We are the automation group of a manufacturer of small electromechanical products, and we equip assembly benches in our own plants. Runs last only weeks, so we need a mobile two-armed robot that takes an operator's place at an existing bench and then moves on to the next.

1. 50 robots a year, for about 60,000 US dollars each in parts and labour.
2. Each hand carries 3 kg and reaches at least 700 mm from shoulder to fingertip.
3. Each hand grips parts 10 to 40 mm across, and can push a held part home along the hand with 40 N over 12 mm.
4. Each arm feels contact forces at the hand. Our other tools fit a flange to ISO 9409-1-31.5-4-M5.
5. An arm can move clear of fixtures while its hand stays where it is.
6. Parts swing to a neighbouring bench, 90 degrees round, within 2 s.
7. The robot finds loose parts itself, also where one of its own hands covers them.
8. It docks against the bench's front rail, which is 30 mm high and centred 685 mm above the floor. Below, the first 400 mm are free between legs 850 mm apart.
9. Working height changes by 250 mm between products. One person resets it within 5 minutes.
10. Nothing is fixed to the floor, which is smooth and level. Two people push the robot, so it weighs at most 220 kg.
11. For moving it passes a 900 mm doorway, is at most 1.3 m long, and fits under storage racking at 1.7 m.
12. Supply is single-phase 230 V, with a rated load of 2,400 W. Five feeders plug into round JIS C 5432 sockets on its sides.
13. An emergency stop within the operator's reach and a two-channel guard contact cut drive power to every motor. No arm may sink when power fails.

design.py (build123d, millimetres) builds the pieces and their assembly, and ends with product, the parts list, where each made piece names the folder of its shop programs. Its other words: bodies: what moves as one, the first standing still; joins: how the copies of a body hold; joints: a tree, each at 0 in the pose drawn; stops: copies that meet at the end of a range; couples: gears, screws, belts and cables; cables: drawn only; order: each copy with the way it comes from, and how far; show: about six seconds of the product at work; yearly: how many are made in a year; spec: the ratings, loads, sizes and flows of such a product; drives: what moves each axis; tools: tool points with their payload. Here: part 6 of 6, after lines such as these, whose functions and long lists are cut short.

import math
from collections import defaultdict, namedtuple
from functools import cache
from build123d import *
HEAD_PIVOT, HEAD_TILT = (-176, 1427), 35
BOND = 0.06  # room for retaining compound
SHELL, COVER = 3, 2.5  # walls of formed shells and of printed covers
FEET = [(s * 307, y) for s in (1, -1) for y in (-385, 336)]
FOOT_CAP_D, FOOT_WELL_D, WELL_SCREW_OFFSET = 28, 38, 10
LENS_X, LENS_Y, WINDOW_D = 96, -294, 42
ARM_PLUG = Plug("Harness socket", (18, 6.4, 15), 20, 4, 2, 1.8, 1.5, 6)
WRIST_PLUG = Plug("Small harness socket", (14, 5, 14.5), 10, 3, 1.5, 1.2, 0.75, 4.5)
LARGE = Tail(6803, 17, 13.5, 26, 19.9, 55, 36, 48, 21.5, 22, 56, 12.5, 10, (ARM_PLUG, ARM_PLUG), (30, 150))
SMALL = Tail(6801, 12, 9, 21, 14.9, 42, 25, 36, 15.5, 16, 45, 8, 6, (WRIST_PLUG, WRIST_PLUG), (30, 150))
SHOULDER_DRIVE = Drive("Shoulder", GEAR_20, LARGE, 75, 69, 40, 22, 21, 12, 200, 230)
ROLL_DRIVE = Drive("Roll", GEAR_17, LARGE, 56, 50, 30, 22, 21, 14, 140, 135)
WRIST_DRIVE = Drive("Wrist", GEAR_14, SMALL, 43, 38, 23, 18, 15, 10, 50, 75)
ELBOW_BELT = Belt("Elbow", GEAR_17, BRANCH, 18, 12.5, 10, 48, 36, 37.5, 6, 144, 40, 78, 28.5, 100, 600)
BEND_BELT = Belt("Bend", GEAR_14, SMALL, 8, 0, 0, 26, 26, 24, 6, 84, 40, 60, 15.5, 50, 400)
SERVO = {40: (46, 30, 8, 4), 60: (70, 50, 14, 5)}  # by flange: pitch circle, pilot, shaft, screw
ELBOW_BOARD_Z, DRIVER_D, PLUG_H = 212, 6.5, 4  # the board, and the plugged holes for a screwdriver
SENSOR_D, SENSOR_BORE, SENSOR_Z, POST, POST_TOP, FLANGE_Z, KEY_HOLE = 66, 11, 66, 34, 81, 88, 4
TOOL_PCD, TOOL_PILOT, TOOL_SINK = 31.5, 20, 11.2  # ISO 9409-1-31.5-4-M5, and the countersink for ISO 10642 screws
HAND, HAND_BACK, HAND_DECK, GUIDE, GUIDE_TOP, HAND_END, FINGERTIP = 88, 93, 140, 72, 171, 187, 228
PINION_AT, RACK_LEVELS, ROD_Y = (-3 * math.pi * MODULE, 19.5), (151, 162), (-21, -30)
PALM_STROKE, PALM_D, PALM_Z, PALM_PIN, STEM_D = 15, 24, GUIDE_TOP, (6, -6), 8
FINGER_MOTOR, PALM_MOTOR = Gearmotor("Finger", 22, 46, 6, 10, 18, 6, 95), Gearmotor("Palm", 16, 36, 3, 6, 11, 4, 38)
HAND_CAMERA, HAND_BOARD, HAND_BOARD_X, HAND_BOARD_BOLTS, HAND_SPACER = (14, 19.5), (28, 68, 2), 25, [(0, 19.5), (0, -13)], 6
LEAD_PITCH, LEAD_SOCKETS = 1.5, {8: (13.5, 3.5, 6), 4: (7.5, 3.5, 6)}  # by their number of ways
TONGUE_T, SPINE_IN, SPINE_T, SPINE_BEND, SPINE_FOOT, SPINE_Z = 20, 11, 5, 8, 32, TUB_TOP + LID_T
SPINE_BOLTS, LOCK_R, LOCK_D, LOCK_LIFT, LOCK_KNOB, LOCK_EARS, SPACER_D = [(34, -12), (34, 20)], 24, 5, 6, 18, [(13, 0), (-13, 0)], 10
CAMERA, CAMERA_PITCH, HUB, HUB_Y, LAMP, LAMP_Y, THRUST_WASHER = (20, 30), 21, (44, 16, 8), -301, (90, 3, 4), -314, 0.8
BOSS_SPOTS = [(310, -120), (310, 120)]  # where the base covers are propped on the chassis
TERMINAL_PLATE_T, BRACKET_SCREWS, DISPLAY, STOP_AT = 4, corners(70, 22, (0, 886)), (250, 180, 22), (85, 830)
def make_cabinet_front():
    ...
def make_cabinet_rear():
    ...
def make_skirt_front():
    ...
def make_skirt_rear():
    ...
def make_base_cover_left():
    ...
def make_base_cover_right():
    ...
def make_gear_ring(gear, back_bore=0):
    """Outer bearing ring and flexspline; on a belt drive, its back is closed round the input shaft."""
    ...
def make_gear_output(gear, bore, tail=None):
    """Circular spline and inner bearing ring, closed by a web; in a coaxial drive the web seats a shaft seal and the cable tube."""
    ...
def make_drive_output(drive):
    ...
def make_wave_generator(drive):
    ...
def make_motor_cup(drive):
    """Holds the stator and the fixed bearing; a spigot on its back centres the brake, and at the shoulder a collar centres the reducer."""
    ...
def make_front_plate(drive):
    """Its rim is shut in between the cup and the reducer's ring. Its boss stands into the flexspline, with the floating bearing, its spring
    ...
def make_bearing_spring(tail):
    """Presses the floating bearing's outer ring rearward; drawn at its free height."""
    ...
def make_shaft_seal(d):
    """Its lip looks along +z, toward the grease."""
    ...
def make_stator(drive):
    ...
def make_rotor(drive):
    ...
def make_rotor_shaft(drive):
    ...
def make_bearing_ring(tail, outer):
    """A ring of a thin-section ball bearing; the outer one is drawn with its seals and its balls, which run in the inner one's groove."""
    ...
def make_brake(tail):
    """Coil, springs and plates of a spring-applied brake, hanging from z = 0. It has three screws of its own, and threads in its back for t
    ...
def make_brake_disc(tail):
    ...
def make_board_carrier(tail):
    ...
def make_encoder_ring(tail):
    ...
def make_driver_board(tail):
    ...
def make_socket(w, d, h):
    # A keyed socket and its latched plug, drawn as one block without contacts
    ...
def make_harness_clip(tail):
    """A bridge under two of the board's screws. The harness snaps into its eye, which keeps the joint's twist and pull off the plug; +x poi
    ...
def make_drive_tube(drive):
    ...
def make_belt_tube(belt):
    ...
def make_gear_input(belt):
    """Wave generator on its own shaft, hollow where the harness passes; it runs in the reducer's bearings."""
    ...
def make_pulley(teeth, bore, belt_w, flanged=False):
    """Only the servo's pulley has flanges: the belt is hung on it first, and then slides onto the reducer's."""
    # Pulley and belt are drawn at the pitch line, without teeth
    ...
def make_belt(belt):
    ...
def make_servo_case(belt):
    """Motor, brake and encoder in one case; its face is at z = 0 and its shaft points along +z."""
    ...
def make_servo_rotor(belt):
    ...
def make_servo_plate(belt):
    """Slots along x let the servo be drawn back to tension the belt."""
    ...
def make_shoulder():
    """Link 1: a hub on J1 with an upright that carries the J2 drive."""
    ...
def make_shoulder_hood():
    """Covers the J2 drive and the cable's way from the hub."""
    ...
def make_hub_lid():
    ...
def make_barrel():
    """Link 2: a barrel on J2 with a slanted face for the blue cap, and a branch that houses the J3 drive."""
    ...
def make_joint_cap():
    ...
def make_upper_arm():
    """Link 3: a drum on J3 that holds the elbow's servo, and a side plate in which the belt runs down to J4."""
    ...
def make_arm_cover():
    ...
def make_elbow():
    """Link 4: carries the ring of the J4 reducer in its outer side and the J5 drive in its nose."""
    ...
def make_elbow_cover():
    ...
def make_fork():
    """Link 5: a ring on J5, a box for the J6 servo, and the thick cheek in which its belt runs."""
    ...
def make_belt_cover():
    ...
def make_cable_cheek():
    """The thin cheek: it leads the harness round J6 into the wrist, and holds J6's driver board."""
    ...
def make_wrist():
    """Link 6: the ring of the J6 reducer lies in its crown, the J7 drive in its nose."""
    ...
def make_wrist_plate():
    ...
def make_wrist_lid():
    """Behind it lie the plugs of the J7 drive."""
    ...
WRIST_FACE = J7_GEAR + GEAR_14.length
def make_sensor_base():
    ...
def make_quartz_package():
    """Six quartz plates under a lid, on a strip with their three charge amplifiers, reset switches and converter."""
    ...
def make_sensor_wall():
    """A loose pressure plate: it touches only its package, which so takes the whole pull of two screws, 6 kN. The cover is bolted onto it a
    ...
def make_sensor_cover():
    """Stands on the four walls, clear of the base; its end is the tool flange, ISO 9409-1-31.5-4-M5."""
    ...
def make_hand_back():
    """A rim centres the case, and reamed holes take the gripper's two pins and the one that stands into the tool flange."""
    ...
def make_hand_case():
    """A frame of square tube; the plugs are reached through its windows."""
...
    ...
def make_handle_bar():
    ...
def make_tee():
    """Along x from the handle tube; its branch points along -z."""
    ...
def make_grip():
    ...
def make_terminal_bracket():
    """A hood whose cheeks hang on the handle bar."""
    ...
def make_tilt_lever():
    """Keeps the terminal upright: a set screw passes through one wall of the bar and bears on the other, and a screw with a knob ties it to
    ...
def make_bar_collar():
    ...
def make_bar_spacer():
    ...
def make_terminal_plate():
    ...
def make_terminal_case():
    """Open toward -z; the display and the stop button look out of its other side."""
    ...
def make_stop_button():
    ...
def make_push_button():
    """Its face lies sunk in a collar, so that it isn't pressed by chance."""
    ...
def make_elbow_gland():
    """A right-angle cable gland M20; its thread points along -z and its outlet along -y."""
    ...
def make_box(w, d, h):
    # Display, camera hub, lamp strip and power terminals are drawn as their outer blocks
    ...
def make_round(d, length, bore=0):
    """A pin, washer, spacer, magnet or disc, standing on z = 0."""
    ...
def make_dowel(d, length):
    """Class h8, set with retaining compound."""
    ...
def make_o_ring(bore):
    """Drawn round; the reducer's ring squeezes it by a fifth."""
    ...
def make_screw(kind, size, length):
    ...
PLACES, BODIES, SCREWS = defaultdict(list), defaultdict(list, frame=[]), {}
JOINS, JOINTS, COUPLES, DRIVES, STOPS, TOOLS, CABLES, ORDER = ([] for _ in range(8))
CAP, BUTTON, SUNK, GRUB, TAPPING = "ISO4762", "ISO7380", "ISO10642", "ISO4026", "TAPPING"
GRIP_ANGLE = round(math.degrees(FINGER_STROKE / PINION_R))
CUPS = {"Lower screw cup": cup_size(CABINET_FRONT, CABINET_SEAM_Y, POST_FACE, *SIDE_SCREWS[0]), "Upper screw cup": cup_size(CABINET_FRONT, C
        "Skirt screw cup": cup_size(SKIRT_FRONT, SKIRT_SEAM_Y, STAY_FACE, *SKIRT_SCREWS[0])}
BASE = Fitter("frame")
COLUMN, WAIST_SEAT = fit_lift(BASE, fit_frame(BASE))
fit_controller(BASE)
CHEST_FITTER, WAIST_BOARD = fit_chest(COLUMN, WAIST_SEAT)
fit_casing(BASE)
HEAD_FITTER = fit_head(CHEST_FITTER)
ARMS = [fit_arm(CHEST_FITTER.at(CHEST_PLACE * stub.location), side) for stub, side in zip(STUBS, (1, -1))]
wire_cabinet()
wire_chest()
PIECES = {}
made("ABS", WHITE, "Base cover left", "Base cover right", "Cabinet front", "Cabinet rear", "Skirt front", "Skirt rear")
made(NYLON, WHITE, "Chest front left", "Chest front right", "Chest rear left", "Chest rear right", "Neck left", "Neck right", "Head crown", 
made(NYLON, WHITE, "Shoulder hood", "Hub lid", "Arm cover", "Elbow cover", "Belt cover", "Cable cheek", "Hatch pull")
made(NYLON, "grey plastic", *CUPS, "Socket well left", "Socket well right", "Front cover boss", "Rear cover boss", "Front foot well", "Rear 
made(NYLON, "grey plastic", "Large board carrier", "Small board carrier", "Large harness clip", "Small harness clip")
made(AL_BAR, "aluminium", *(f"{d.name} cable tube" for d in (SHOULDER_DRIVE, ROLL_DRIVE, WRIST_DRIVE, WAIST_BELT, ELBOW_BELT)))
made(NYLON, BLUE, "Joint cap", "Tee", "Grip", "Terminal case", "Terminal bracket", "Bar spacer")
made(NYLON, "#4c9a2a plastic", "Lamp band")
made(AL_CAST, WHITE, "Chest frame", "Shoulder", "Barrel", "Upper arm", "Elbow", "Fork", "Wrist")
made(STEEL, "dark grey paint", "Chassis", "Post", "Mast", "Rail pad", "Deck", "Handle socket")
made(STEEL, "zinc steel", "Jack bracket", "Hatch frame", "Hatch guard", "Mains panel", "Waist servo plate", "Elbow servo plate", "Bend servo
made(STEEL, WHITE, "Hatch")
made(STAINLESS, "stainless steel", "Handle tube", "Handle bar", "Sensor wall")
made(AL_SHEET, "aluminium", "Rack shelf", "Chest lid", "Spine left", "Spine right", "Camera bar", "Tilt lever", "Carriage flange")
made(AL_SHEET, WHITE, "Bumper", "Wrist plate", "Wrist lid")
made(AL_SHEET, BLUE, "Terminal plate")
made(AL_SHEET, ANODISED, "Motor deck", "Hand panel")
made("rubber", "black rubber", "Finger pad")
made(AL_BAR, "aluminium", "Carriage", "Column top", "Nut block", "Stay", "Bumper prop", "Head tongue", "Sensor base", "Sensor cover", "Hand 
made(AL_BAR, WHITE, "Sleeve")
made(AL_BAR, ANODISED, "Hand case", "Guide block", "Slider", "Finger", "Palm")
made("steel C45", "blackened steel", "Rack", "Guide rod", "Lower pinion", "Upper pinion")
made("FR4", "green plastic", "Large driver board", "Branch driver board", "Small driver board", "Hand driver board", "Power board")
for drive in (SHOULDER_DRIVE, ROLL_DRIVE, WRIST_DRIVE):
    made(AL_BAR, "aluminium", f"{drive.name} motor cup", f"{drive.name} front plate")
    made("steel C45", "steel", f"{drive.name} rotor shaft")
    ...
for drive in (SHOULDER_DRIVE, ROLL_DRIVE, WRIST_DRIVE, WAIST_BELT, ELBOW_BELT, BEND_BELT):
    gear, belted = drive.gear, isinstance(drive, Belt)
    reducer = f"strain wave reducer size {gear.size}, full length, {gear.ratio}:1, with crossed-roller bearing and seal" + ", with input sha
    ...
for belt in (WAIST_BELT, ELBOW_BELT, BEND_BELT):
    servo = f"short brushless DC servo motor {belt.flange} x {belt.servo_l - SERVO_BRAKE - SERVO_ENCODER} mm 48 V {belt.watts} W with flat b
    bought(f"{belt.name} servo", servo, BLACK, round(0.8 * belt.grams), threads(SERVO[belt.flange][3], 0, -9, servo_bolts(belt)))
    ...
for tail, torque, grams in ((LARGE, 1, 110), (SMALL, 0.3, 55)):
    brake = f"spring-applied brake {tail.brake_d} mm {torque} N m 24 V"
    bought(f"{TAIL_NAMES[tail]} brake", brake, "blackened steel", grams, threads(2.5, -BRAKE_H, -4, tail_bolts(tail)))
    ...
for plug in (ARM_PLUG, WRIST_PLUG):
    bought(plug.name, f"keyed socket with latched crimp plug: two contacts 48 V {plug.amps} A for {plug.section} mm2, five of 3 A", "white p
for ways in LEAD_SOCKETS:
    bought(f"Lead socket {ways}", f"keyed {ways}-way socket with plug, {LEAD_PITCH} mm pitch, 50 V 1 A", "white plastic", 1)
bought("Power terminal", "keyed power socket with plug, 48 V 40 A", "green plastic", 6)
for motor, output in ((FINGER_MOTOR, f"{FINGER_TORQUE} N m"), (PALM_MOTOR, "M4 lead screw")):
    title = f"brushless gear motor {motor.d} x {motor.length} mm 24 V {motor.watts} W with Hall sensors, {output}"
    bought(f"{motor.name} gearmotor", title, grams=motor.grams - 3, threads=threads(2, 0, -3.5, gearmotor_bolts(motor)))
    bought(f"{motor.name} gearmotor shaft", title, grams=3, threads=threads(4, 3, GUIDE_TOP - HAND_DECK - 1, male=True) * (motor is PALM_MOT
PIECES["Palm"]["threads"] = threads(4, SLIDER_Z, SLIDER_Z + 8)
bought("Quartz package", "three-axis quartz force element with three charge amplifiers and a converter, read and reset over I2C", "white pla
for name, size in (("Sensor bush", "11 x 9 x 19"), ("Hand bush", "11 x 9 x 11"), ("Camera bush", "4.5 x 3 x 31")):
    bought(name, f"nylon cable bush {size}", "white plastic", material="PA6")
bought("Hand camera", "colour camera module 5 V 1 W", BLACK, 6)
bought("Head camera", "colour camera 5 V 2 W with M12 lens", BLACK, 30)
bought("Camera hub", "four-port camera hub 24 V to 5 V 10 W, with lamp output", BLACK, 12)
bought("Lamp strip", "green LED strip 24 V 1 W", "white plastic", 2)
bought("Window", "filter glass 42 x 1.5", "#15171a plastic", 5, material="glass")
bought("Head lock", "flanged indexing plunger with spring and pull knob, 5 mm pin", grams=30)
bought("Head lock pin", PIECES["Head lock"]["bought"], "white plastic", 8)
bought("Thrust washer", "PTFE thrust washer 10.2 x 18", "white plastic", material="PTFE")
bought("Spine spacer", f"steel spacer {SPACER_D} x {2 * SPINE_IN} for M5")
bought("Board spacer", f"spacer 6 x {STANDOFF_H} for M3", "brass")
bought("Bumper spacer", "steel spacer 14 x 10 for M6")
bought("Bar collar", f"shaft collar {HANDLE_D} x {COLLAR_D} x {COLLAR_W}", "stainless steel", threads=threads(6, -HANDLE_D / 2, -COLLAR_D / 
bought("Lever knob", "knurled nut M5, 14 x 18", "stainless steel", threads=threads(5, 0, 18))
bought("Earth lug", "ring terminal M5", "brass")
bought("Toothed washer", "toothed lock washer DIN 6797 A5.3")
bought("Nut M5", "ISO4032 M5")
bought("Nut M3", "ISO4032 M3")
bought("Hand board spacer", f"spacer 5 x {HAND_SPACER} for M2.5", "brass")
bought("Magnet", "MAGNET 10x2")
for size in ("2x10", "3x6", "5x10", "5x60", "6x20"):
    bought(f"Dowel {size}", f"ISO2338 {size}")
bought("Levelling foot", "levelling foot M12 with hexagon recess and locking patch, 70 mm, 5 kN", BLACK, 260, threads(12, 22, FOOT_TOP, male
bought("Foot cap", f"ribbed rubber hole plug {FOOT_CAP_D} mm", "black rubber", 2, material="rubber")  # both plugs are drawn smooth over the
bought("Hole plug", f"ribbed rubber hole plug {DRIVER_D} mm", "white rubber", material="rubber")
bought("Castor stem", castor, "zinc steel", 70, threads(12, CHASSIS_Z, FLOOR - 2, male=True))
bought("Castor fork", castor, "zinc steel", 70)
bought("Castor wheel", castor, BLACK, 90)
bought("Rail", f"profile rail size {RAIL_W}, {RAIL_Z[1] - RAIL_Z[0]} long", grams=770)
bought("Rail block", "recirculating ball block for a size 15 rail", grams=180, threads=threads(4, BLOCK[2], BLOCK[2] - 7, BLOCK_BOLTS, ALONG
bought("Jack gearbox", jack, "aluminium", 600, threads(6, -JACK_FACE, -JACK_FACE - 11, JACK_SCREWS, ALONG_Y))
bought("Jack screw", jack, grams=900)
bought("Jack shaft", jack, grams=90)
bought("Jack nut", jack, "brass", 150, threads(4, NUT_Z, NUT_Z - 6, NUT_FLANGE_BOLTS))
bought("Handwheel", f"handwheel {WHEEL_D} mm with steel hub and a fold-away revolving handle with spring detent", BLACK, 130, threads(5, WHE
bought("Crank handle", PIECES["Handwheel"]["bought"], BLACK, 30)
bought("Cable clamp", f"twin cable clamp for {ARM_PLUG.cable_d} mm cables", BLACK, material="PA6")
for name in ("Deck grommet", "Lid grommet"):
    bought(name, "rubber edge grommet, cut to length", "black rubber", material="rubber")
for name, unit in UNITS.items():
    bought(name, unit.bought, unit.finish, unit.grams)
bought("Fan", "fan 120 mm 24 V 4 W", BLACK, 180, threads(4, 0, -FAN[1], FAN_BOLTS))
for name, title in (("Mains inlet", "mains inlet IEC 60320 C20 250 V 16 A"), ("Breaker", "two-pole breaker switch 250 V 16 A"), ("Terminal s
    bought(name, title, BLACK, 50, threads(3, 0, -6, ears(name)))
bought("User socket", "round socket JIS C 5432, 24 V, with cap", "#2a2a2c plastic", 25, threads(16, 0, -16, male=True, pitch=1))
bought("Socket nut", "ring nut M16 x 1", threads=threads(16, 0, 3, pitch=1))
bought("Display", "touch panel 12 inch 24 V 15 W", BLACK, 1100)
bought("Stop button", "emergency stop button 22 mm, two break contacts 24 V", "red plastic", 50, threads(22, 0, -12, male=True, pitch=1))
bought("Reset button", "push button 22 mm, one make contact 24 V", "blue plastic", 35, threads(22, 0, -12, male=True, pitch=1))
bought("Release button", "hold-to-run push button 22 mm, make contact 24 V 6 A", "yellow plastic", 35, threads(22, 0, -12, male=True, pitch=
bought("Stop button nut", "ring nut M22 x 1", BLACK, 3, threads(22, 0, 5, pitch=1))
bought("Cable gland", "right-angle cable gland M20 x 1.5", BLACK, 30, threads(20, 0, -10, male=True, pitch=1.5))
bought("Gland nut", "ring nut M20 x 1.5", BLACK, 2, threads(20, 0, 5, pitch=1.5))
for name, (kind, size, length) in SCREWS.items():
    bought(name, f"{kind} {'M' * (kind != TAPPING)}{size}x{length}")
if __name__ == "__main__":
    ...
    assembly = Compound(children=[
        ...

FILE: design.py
        *[place * make_socket(*ARM_PLUG.size) for place in PLACES["Harness socket"]],  # Harness socket
        *[place * make_socket(*WRIST_PLUG.size) for place in PLACES["Small harness socket"]],  # Small harness socket
        *[place * make_screw(CAP, 2.5, 10) for place in PLACES["Cap screw M2.5x10"]],  # Cap screw M2.5x10
        *[place * make_stay() for place in PLACES["Stay"]],  # Stay
        *[place * make_bumper_prop() for place in PLACES["Bumper prop"]],  # Bumper prop
        *[place * make_screw(CAP, 6, 40) for place in PLACES["Cap screw M6x40"]],  # Cap screw M6x40
        *[place * make_screw(GRUB, 8, 40) for place in PLACES["Set screw M8x40"]],  # Set screw M8x40
        *[place * make_hatch_frame() for place in PLACES["Hatch frame"]],  # Hatch frame
        *[place * make_round(10, 2) for place in PLACES["Magnet"]],  # Magnet
        *[place * make_skirt_front() for place in PLACES["Skirt front"]],  # Skirt front
        *[place * make_screw_cup(*CUPS["Skirt screw cup"]) for place in PLACES["Skirt screw cup"]],  # Skirt screw cup
        *[place * make_skirt_rear() for place in PLACES["Skirt rear"]],  # Skirt rear
        *[place * make_terminal_case() for place in PLACES["Terminal case"]],  # Terminal case
        *[place * make_box(*DISPLAY) for place in PLACES["Display"]],  # Display
        *[place * make_stop_button() for place in PLACES["Stop button"]],  # Stop button
        *[place * make_push_button() for place in PLACES["Reset button"]],  # Reset button
        *[place * make_push_button() for place in PLACES["Release button"]],  # Release button
        *[place * make_round(28, 5, 22) for place in PLACES["Stop button nut"]],  # Stop button nut
        *[place * make_terminal_plate() for place in PLACES["Terminal plate"]],  # Terminal plate
        *[place * make_elbow_gland() for place in PLACES["Cable gland"]],  # Cable gland
        *[place * make_round(26, 5, 20) for place in PLACES["Gland nut"]],  # Gland nut
        *[place * make_screw(TAPPING, 2.9, 13) for place in PLACES["Tapping screw 2.9x13"]],  # Tapping screw 2.9x13
        *[place * make_terminal_bracket() for place in PLACES["Terminal bracket"]],  # Terminal bracket
        *[place * make_tilt_lever() for place in PLACES["Tilt lever"]],  # Tilt lever
        *[place * make_screw(CAP, 5, 25) for place in PLACES["Cap screw M5x25"]],  # Cap screw M5x25
        *[place * make_round(14, 18, 5) for place in PLACES["Lever knob"]],  # Lever knob
        *[place * make_handle_bar() for place in PLACES["Handle bar"]],  # Handle bar
        *[place * make_bar_collar() for place in PLACES["Bar collar"]],  # Bar collar
        *[place * make_screw(GRUB, 6, 8) for place in PLACES["Set screw M6x8"]],  # Set screw M6x8
        *[place * make_screw(GRUB, 6, 30) for place in PLACES["Set screw M6x30"]],  # Set screw M6x30
        *[place * make_bar_spacer() for place in PLACES["Bar spacer"]],  # Bar spacer
        *[place * make_tee() for place in PLACES["Tee"]],  # Tee
        *[place * make_grip() for place in PLACES["Grip"]],  # Grip
        *[place * make_handle_tube() for place in PLACES["Handle tube"]],  # Handle tube
        *[place * make_screw(GRUB, 4, 5) for place in PLACES["Set screw M4x5"]],  # Set screw M4x5
        *[place * make_cabinet_front() for place in PLACES["Cabinet front"]],  # Cabinet front
        *[place * make_screw_cup(*CUPS["Lower screw cup"]) for place in PLACES["Lower screw cup"]],  # Lower screw cup
        *[place * make_screw_cup(*CUPS["Upper screw cup"]) for place in PLACES["Upper screw cup"]],  # Upper screw cup
        *[place * make_socket_well(3) for place in PLACES["Socket well left"]],  # Socket well left
        *[place * make_user_socket() for place in PLACES["User socket"]],  # User socket
        *[place * make_round(21, 3, 16) for place in PLACES["Socket nut"]],  # Socket nut
        *[place * make_socket_well(2) for place in PLACES["Socket well right"]],  # Socket well right
        *[place * make_cabinet_rear() for place in PLACES["Cabinet rear"]],  # Cabinet rear
        *[place * make_base_cover_left() for place in PLACES["Base cover left"]],  # Base cover left
        *[place * make_cover_boss(BOSS_SPOTS[0][1]) for place in PLACES["Front cover boss"]],  # Front cover boss
        *[place * make_foot_well(FEET[0][1]) for place in PLACES["Front foot well"]],  # Front foot well
        *[place * make_cover_boss(BOSS_SPOTS[1][1]) for place in PLACES["Rear cover boss"]],  # Rear cover boss
        *[place * make_foot_well(FEET[1][1]) for place in PLACES["Rear foot well"]],  # Rear foot well
        *[place * make_screw(BUTTON, 4, 8) for place in PLACES["Button screw M4x8"]],  # Button screw M4x8
        *[place * make_round(FOOT_CAP_D + 0.8, SHELL) for place in PLACES["Foot cap"]],  # Foot cap
        *[place * make_base_cover_right() for place in PLACES["Base cover right"]],  # Base cover right
        *[place * make_bumper() for place in PLACES["Bumper"]],  # Bumper
        *[place * make_round(14, 10, 6.4) for place in PLACES["Bumper spacer"]],  # Bumper spacer
        *[place * make_screw(CAP, 6, 25) for place in PLACES["Cap screw M6x25"]],  # Cap screw M6x25
        *[place * make_hatch() for place in PLACES["Hatch"]],  # Hatch
        *[place * make_hatch_pull() for place in PLACES["Hatch pull"]],  # Hatch pull
        *[place * make_spine_left() for place in PLACES["Spine left"]],  # Spine left
        *[place * make_round(SPACER_D, 2 * SPINE_IN, 5.3) for place in PLACES["Spine spacer"]],  # Spine spacer
        *[place * make_round(18, THRUST_WASHER, SPACER_D + 0.2) for place in PLACES["Thrust washer"]],  # Thrust washer
        *[place * make_head_tongue() for place in PLACES["Head tongue"]],  # Head tongue
        *[place * make_spine_right() for place in PLACES["Spine right"]],  # Spine right
        *[place * make_screw(CAP, 5, 40) for place in PLACES["Cap screw M5x40"]],  # Cap screw M5x40
        *[place * make_lock_body() for place in PLACES["Head lock"]],  # Head lock
        *[place * make_lock_pin() for place in PLACES["Head lock pin"]],  # Head lock pin
        *[place * make_camera_bar() for place in PLACES["Camera bar"]],  # Camera bar
        *[place * make_head_camera() for place in PLACES["Head camera"]],  # Head camera
        *[place * make_screw(CAP, 2, 6) for place in PLACES["Cap screw M2x6"]],  # Cap screw M2x6
        *[place * make_box(*HUB) for place in PLACES["Camera hub"]],  # Camera hub
        *[place * make_box(*LAMP) for place in PLACES["Lamp strip"]],  # Lamp strip
        *[place * make_screw(BUTTON, 5, 12) for place in PLACES["Button screw M5x12"]],  # Button screw M5x12
        *[place * make_head_crown() for place in PLACES["Head crown"]],  # Head crown
        *[place * make_lamp_band() for place in PLACES["Lamp band"]],  # Lamp band
        *[place * make_head_tray() for place in PLACES["Head tray"]],  # Head tray
        *[place * make_round(WINDOW_D, 1.5) for place in PLACES["Window"]],  # Window
        *[place * make_screw(TAPPING, 2.9, 16) for place in PLACES["Tapping screw 2.9x16"]],  # Tapping screw 2.9x16
        *[place * make_neck_left() for place in PLACES["Neck left"]],  # Neck left
        *[place * make_chest_rear_left() for place in PLACES["Chest rear left"]],  # Chest rear left
        *[place * make_chest_front_left() for place in PLACES["Chest front left"]],  # Chest front left
        *[place * make_neck_right() for place in PLACES["Neck right"]],  # Neck right
        *[place * make_chest_rear_right() for place in PLACES["Chest rear right"]],  # Chest rear right
        *[place * make_chest_front_right() for place in PLACES["Chest front right"]],  # Chest front right
        *[place * make_motor_cup(SHOULDER_DRIVE) for place in PLACES["Shoulder motor cup"]],  # Shoulder motor cup
        *[place * make_stator(SHOULDER_DRIVE) for place in PLACES["Shoulder stator"]],  # Shoulder stator
        *[place * make_rotor_shaft(SHOULDER_DRIVE) for place in PLACES["Shoulder rotor shaft"]],  # Shoulder rotor shaft
        *[place * make_rotor(SHOULDER_DRIVE) for place in PLACES["Shoulder rotor"]],  # Shoulder rotor
        *[place * make_bearing_ring(LARGE, True) for place in PLACES["Bearing 6803 outer ring"]],  # Bearing 6803 outer ring
        *[place * make_bearing_ring(LARGE, False) for place in PLACES["Bearing 6803 inner ring"]],  # Bearing 6803 inner ring
        *[place * make_bearing_spring(LARGE) for place in PLACES["Large bearing spring"]],  # Large bearing spring
        *[place * make_front_plate(SHOULDER_DRIVE) for place in PLACES["Shoulder front plate"]],  # Shoulder front plate
        *[place * make_shaft_seal(17) for place in PLACES["Shaft seal 17"]],  # Shaft seal 17
        *[place * make_o_ring(SHOULDER_DRIVE.stator_d) for place in PLACES["Shoulder O-ring"]],  # Shoulder O-ring
        *[place * make_wave_generator(SHOULDER_DRIVE) for place in PLACES["Shoulder wave generator"]],  # Shoulder wave generator
        *[place * make_brake(LARGE) for place in PLACES["Large brake"]],  # Large brake
        *[place * make_brake_disc(LARGE) for place in PLACES["Large brake disc"]],  # Large brake disc
        *[place * make_screw(CAP, 2.5, 12) for place in PLACES["Cap screw M2.5x12"]],  # Cap screw M2.5x12
        *[place * make_encoder_ring(LARGE) for place in PLACES["Large encoder ring"]],  # Large encoder ring
        *[place * make_driver_board(LARGE) for place in PLACES["Large driver board"]],  # Large driver board
        *[place * make_harness_clip(LARGE) for place in PLACES["Large harness clip"]],  # Large harness clip
        *[place * make_gear_ring(SHOULDER_DRIVE.gear) for place in PLACES["Shoulder reducer ring"]],  # Shoulder reducer ring
        *[place * make_drive_output(SHOULDER_DRIVE) for place in PLACES["Shoulder reducer output"]],  # Shoulder reducer output
        *[place * make_shaft_seal(16) for place in PLACES["Shaft seal 16"]],  # Shaft seal 16
        *[place * make_drive_tube(SHOULDER_DRIVE) for place in PLACES["Shoulder cable tube"]],  # Shoulder cable tube
        *[place * make_shoulder() for place in PLACES["Shoulder"]],  # Shoulder
        *[place * make_screw(CAP, 4, 12) for place in PLACES["Cap screw M4x12"]],  # Cap screw M4x12
        *[place * make_hub_lid() for place in PLACES["Hub lid"]],  # Hub lid
        *[place * make_screw(SUNK, 3, 8) for place in PLACES["Countersunk screw M3x8"]],  # Countersunk screw M3x8
        *[place * make_shoulder_hood() for place in PLACES["Shoulder hood"]],  # Shoulder hood
        *[place * make_screw(CAP, 3, 60) for place in PLACES["Cap screw M3x60"]],  # Cap screw M3x60
        *[place * make_barrel() for place in PLACES["Barrel"]],  # Barrel
        *[place * make_motor_cup(ROLL_DRIVE) for place in PLACES["Roll motor cup"]],  # Roll motor cup
        *[place * make_stator(ROLL_DRIVE) for place in PLACES["Roll stator"]],  # Roll stator
        *[place * make_rotor_shaft(ROLL_DRIVE) for place in PLACES["Roll rotor shaft"]],  # Roll rotor shaft
        *[place * make_rotor(ROLL_DRIVE) for place in PLACES["Roll rotor"]],  # Roll rotor
        *[place * make_front_plate(ROLL_DRIVE) for place in PLACES["Roll front plate"]],  # Roll front plate
        *[place * make_o_ring(ROLL_DRIVE.stator_d) for place in PLACES["Roll O-ring"]],  # Roll O-ring
        *[place * make_wave_generator(ROLL_DRIVE) for place in PLACES["Roll wave generator"]],  # Roll wave generator
        *[place * make_gear_ring(ROLL_DRIVE.gear) for place in PLACES["Roll reducer ring"]],  # Roll reducer ring
        *[place * make_drive_output(ROLL_DRIVE) for place in PLACES["Roll reducer output"]],  # Roll reducer output
        *[place * make_drive_tube(ROLL_DRIVE) for place in PLACES["Roll cable tube"]],  # Roll cable tube
        *[place * make_joint_cap() for place in PLACES["Joint cap"]],  # Joint cap
        *[place * make_upper_arm() for place in PLACES["Upper arm"]],  # Upper arm
        *[place * make_round(DRIVER_D + 0.4, PLUG_H) for place in PLACES["Hole plug"]],  # Hole plug
        *[place * make_elbow() for place in PLACES["Elbow"]],  # Elbow
        *[place * make_belt_tube(ELBOW_BELT) for place in PLACES["Elbow cable tube"]],  # Elbow cable tube
        *[place * make_gear_ring(ELBOW_BELT.gear, ELBOW_BELT.tube_d + 0.4) for place in PLACES["Elbow reducer ring"]],  # Elbow reducer ring
        *[place * make_gear_output(ELBOW_BELT.gear, ELBOW_BELT.input_d + 0.06) for place in PLACES["Elbow reducer output"]],  # Elbow reducer output
        *[place * make_gear_input(ELBOW_BELT) for place in PLACES["Elbow reducer input"]],  # Elbow reducer input
        *[place * make_screw(CAP, 3, 8) for place in PLACES["Cap screw M3x8"]],  # Cap screw M3x8
        *[place * make_screw(CAP, 2.5, 5) for place in PLACES["Cap screw M2.5x5"]],  # Cap screw M2.5x5
        *[place * make_pulley(ELBOW_BELT.pulley_teeth, ELBOW_BELT.input_d, ELBOW_BELT.belt_w) for place in PLACES["Elbow pulley"]],  # Elbow pulley
        *[place * make_servo_case(ELBOW_BELT) for place in PLACES["Elbow servo"]],  # Elbow servo
        *[place * make_servo_rotor(ELBOW_BELT) for place in PLACES["Elbow servo rotor"]],  # Elbow servo rotor
        *[place * make_servo_plate(ELBOW_BELT) for place in PLACES["Elbow servo plate"]],  # Elbow servo plate
        *[place * make_pulley(ELBOW_BELT.pinion_teeth, SERVO[ELBOW_BELT.flange][2], ELBOW_BELT.belt_w, True) for place in PLACES["Elbow servo pulley"]],  # Elbow servo pulley
        *[place * make_belt(ELBOW_BELT) for place in PLACES["Elbow belt"]],  # Elbow belt

        *[place * make_arm_cover() for place in PLACES["Arm cover"]],  # Arm cover
        *[place * make_motor_cup(WRIST_DRIVE) for place in PLACES["Wrist motor cup"]],  # Wrist motor cup
        *[place * make_stator(WRIST_DRIVE) for place in PLACES["Wrist stator"]],  # Wrist stator
        *[place * make_rotor_shaft(WRIST_DRIVE) for place in PLACES["Wrist rotor shaft"]],  # Wrist rotor shaft
        *[place * make_rotor(WRIST_DRIVE) for place in PLACES["Wrist rotor"]],  # Wrist rotor
        *[place * make_bearing_ring(SMALL, True) for place in PLACES["Bearing 6801 outer ring"]],  # Bearing 6801 outer ring
        *[place * make_bearing_ring(SMALL, False) for place in PLACES["Bearing 6801 inner ring"]],  # Bearing 6801 inner ring
        *[place * make_bearing_spring(SMALL) for place in PLACES["Small bearing spring"]],  # Small bearing spring
        *[place * make_front_plate(WRIST_DRIVE) for place in PLACES["Wrist front plate"]],  # Wrist front plate
        *[place * make_shaft_seal(12) for place in PLACES["Shaft seal 12"]],  # Shaft seal 12
        *[place * make_o_ring(WRIST_DRIVE.stator_d) for place in PLACES["Wrist O-ring"]],  # Wrist O-ring
        *[place * make_wave_generator(WRIST_DRIVE) for place in PLACES["Wrist wave generator"]],  # Wrist wave generator
        *[place * make_brake(SMALL) for place in PLACES["Small brake"]],  # Small brake
        *[place * make_brake_disc(SMALL) for place in PLACES["Small brake disc"]],  # Small brake disc
        *[place * make_encoder_ring(SMALL) for place in PLACES["Small encoder ring"]],  # Small encoder ring
        *[place * make_board_carrier(SMALL) for place in PLACES["Small board carrier"]],  # Small board carrier
        *[place * make_driver_board(SMALL) for place in PLACES["Small driver board"]],  # Small driver board
        *[place * make_harness_clip(SMALL) for place in PLACES["Small harness clip"]],  # Small harness clip
        *[place * make_gear_ring(WRIST_DRIVE.gear) for place in PLACES["Wrist reducer ring"]],  # Wrist reducer ring
        *[place * make_drive_output(WRIST_DRIVE) for place in PLACES["Wrist reducer output"]],  # Wrist reducer output
        *[place * make_shaft_seal(11) for place in PLACES["Shaft seal 11"]],  # Shaft seal 11
        *[place * make_drive_tube(WRIST_DRIVE) for place in PLACES["Wrist cable tube"]],  # Wrist cable tube
        *[place * make_elbow_cover() for place in PLACES["Elbow cover"]],  # Elbow cover
        *[place * make_screw(CAP, 3, 10) for place in PLACES["Cap screw M3x10"]],  # Cap screw M3x10
        *[place * make_fork() for place in PLACES["Fork"]],  # Fork
        *[place * make_wrist() for place in PLACES["Wrist"]],  # Wrist
        *[place * make_sensor_base() for place in PLACES["Sensor base"]],  # Sensor base
        *[place * make_round(SENSOR_BORE - BOND, POST_TOP - WRIST_FACE, 9) for place in PLACES["Sensor bush"]],  # Sensor bush
        *[place * make_quartz_package() for place in PLACES["Quartz package"]],  # Quartz package
        *[place * make_sensor_wall() for place in PLACES["Sensor wall"]],  # Sensor wall
        *[place * make_sensor_cover() for place in PLACES["Sensor cover"]],  # Sensor cover
        *[place * make_dowel(5, 10) for place in PLACES["Dowel 5x10"]],  # Dowel 5x10
        *[place * make_hand_back() for place in PLACES["Hand back"]],  # Hand back
        *[place * make_round(SENSOR_BORE - BOND, HAND_BACK - POST_TOP - 1, 9) for place in PLACES["Hand bush"]],  # Hand bush
        *[place * make_screw(SUNK, 5, 10) for place in PLACES["Countersunk screw M5x10"]],  # Countersunk screw M5x10
        *[place * make_hand_case() for place in PLACES["Hand case"]],  # Hand case
        *[place * make_guide_block() for place in PLACES["Guide block"]],  # Guide block
        *[place * make_dowel(5, 60) for place in PLACES["Dowel 5x60"]],  # Dowel 5x60
        *[place * make_palm() for place in PLACES["Palm"]],  # Palm
        *[place * make_screw(CAP, 3, 25) for place in PLACES["Cap screw M3x25"]],  # Cap screw M3x25
        *[place * make_round(4.5 - BOND, GUIDE_TOP - HAND_DECK, 3) for place in PLACES["Camera bush"]],  # Camera bush
        *[place * make_hand_camera() for place in PLACES["Hand camera"]],  # Hand camera
        *[place * make_motor_deck() for place in PLACES["Motor deck"]],  # Motor deck
        *[place * make_gearmotor_case(FINGER_MOTOR) for place in PLACES["Finger gearmotor"]],  # Finger gearmotor
        *[place * make_gearmotor_shaft(FINGER_MOTOR) for place in PLACES["Finger gearmotor shaft"]],  # Finger gearmotor shaft
        *[place * make_screw(CAP, 2, 5) for place in PLACES["Cap screw M2x5"]],  # Cap screw M2x5
        *[place * make_pinion(RACK_LEVELS[0]) for place in PLACES["Lower pinion"]],  # Lower pinion
        *[place * make_dowel(2, 10) for place in PLACES["Dowel 2x10"]],  # Dowel 2x10
        *[place * make_slider() for place in PLACES["Slider"]],  # Slider
        *[place * make_rack() for place in PLACES["Rack"]],  # Rack
        *[place * make_guide_rod() for place in PLACES["Guide rod"]],  # Guide rod
        *[place * make_finger() for place in PLACES["Finger"]],  # Finger
        *[place * make_finger_pad() for place in PLACES["Finger pad"]],  # Finger pad
        *[place * make_pinion(RACK_LEVELS[1]) for place in PLACES["Upper pinion"]],  # Upper pinion
        *[place * make_gearmotor_case(PALM_MOTOR) for place in PLACES["Palm gearmotor"]],  # Palm gearmotor
        *[place * make_gearmotor_shaft(PALM_MOTOR) for place in PLACES["Palm gearmotor shaft"]],  # Palm gearmotor shaft
        *[place * make_round(5, HAND_SPACER, 2.7) for place in PLACES["Hand board spacer"]],  # Hand board spacer
        *[place * make_hand_board() for place in PLACES["Hand driver board"]],  # Hand driver board
        *[place * make_socket(*LEAD_SOCKETS[8]) for place in PLACES["Lead socket 8"]],  # Lead socket 8
        *[place * make_socket(*LEAD_SOCKETS[4]) for place in PLACES["Lead socket 4"]],  # Lead socket 4
        *[place * make_screw(CAP, 2.5, 16) for place in PLACES["Cap screw M2.5x16"]],  # Cap screw M2.5x16
        *[place * make_hand_panel() for place in PLACES["Hand panel"]],  # Hand panel
        *[place * make_screw(BUTTON, 2.5, 4) for place in PLACES["Button screw M2.5x4"]],  # Button screw M2.5x4
        *[place * make_wrist_plate() for place in PLACES["Wrist plate"]],  # Wrist plate
        *[place * make_screw(BUTTON, 2.5, 8) for place in PLACES["Button screw M2.5x8"]],  # Button screw M2.5x8
        *[place * make_wrist_lid() for place in PLACES["Wrist lid"]],  # Wrist lid
        *[place * make_gear_ring(BEND_BELT.gear, BEND_BELT.tube_d + 0.4) for place in PLACES["Bend reducer ring"]],  # Bend reducer ring
        *[place * make_gear_output(BEND_BELT.gear, BEND_BELT.input_d + 0.06) for place in PLACES["Bend reducer output"]],  # Bend reducer output
        *[place * make_gear_input(BEND_BELT) for place in PLACES["Bend reducer input"]],  # Bend reducer input
        *[place * make_pulley(BEND_BELT.pulley_teeth, BEND_BELT.input_d, BEND_BELT.belt_w) for place in PLACES["Bend pulley"]],  # Bend pulley
        *[place * make_servo_case(BEND_BELT) for place in PLACES["Bend servo"]],  # Bend servo
        *[place * make_servo_rotor(BEND_BELT) for place in PLACES["Bend servo rotor"]],  # Bend servo rotor
        *[place * make_servo_plate(BEND_BELT) for place in PLACES["Bend servo plate"]],  # Bend servo plate
        *[place * make_pulley(BEND_BELT.pinion_teeth, SERVO[BEND_BELT.flange][2], BEND_BELT.belt_w, True) for place in PLACES["Bend servo pulley"]],  # Bend servo pulley
        *[place * make_belt(BEND_BELT) for place in PLACES["Bend belt"]],  # Bend belt
        *[place * make_belt_cover() for place in PLACES["Belt cover"]],  # Belt cover
        *[place * make_screw(CAP, 2.5, 8) for place in PLACES["Cap screw M2.5x8"]],  # Cap screw M2.5x8
        *[place * make_cable_cheek() for place in PLACES["Cable cheek"]],  # Cable cheek
        *[place * make_screw(TAPPING, 2.2, 6.5) for place in PLACES["Tapping screw 2.2x6.5"]],  # Tapping screw 2.2x6.5
    ])

def both(angles=(), **hand):
    """The same move for the two arms, one the mirror of the other."""
    axes = {f"J{k}": angle for k, angle in enumerate(angles, 1)} | {joint: value for word, value in hand.items() for joint in HAND_JOINTS[word]}
    return {f"{name} {joint}": value for name in ("left", "right") for joint, value in axes.items()}


HAND_JOINTS = {"grip": ("grip 1", "grip 2"), "palm": ("palm",)}
SHOW = [
    {"move": {"head lock": LOCK_LIFT}, "seconds": 0.2},
    {"move": {"head tilt": HEAD_TILT}, "seconds": 0.6},
    {"move": {"head lock": 0}, "seconds": 0.2},
    {"move": {"waist": -35} | both((8, 69, -7, 12, 3, -27, -90), grip=GRIP_ANGLE), "seconds": 1.1},
    {"move": both((11, 63, 7, 13, 6, -10, -90)), "seconds": 0.5},
    {"move": both(grip=GRIP_ANGLE / 3, palm=PALM_STROKE), "seconds": 0.5},
    {"move": {"waist": 35} | both((-25, 43, -4, 23, -47, -15, -90)), "seconds": 1.2},
    {"move": both((-32, 38, 9, 17, -41, -5, 120)), "seconds": 1},
    {"move": {"waist": 0} | both((0,) * 7, grip=0, palm=0), "seconds": 1.1},
]

product = {
    "name": "Mobile dual-arm robot",
    "yearly": 50,
    "pieces": PIECES,
    "bodies": dict(BODIES),
    "joins": JOINS,
    "joints": JOINTS,
    "stops": STOPS,
    "couples": COUPLES,
    "drives": DRIVES,
    "tools": TOOLS,
    # Rails. 230 V 10 A: inlet, breaker and filter to both supplies. Chassis and mains panel each have an earth stud, and filter and supplies their earth wires.
    #   48 V 40 A, for all 21 motors: drive supply, two contactors in series, power board, and back by the black lead. A 15 A fuse for each of three trunks: left arm, right arm, chest.
    #     The controller holds each trunk to 15 A: a motor's peak current flows at low speed, where it draws little from the rail. It holds all three together to 1,800 W, for the inlet's sake.
    #   24 V 15 A: logic supply to computer and fan, and through the backup battery to the safety relay, the terminal and, by a 3 A fuse, the boards' logic.
    #   24 V for the brakes: through the safety relay's third contact, or the release button beside it, and a 3 A fuse for each trunk.
    # Harness. Seven cores (48 V, ground, logic, brakes, video, two bus wires) run from board to board through the hollow shafts; the video has a line of its own to the computer.
    #   Up to elbow and waist the power cores are 1.5 mm2 on 20 A contacts. There the branch board's 5 A fuse guards 0.75 mm2 on 10 A contacts, for the 3.5 A of wrist and hand.
    #   The wires lie loose, at most 2 mm off a joint's axis, so half a turn over 100 mm takes 0.2 mm of their slack. Their crimped contacts pass the tubes and then latch into the plug.
    # Axes. J1, J2 (200 W, 9 A peak) and J3 (140 W, 8 A): a large driver board each. Waist (200 W, 14 A) and J4 (100 W, 6 A): a branch board. J5, J6, J7 (50 W, 3.3 A): a small one.
    #   J1, J2, J3, J5, J7: motor and brake leads are soldered to the board when the cartridge is built; the board's sensor reads the encoder ring.
    #   Waist, J4, J6: one lead from the board plugs into the servo, with its phases, brake and encoder.
    #   Each board counts its motor's turns. When mains fails the battery keeps it counting, and it stores the count once the brake has stopped the rotor; no brake lifts while its board is off.
    #   Hand: its board steps the switched 48 V down to 24 V 1 A for two finger motors and the palm motor, and reads their Hall sensors, the twelve channels of the four force elements, and the camera.
    # Head: the chest trunk goes on from the waist's board up the neck to the hub, which feeds the cameras and the lamp.
    # Stop: the terminal's button, a guard or outside stop on the safety socket, the computer's watchdog, or the braking resistor's thermal switch opens the safety relay.
    #   Each robot comes with an outside stop on a lead, whose box also takes the guard's two channels. With its plug out both channels are open, and the relay can't close.
    #   Both contactors cut 48 V, the brakes lose their feed and fall in, and only the reset button closes the relay again. Above 54 V the power board switches on the braking resistor.
    #   While the release button is held, the brake of the one axis chosen on the terminal lifts, without drive power or mains, and the arm can be pushed away.
    # Each cable is drawn as one line to its socket or terminal strip, without its cores and ties
    "cables": CABLES,
    "order": ORDER,
    "show": SHOW,
    "spec": {"size": [None, None, 1500], "grams": 200000, "volts": 230, "watts": 2400, "mates": [[f"Sensor cover-{k}", f"PCD {TOOL_PCD}"] for k in (1, 2)]},
}
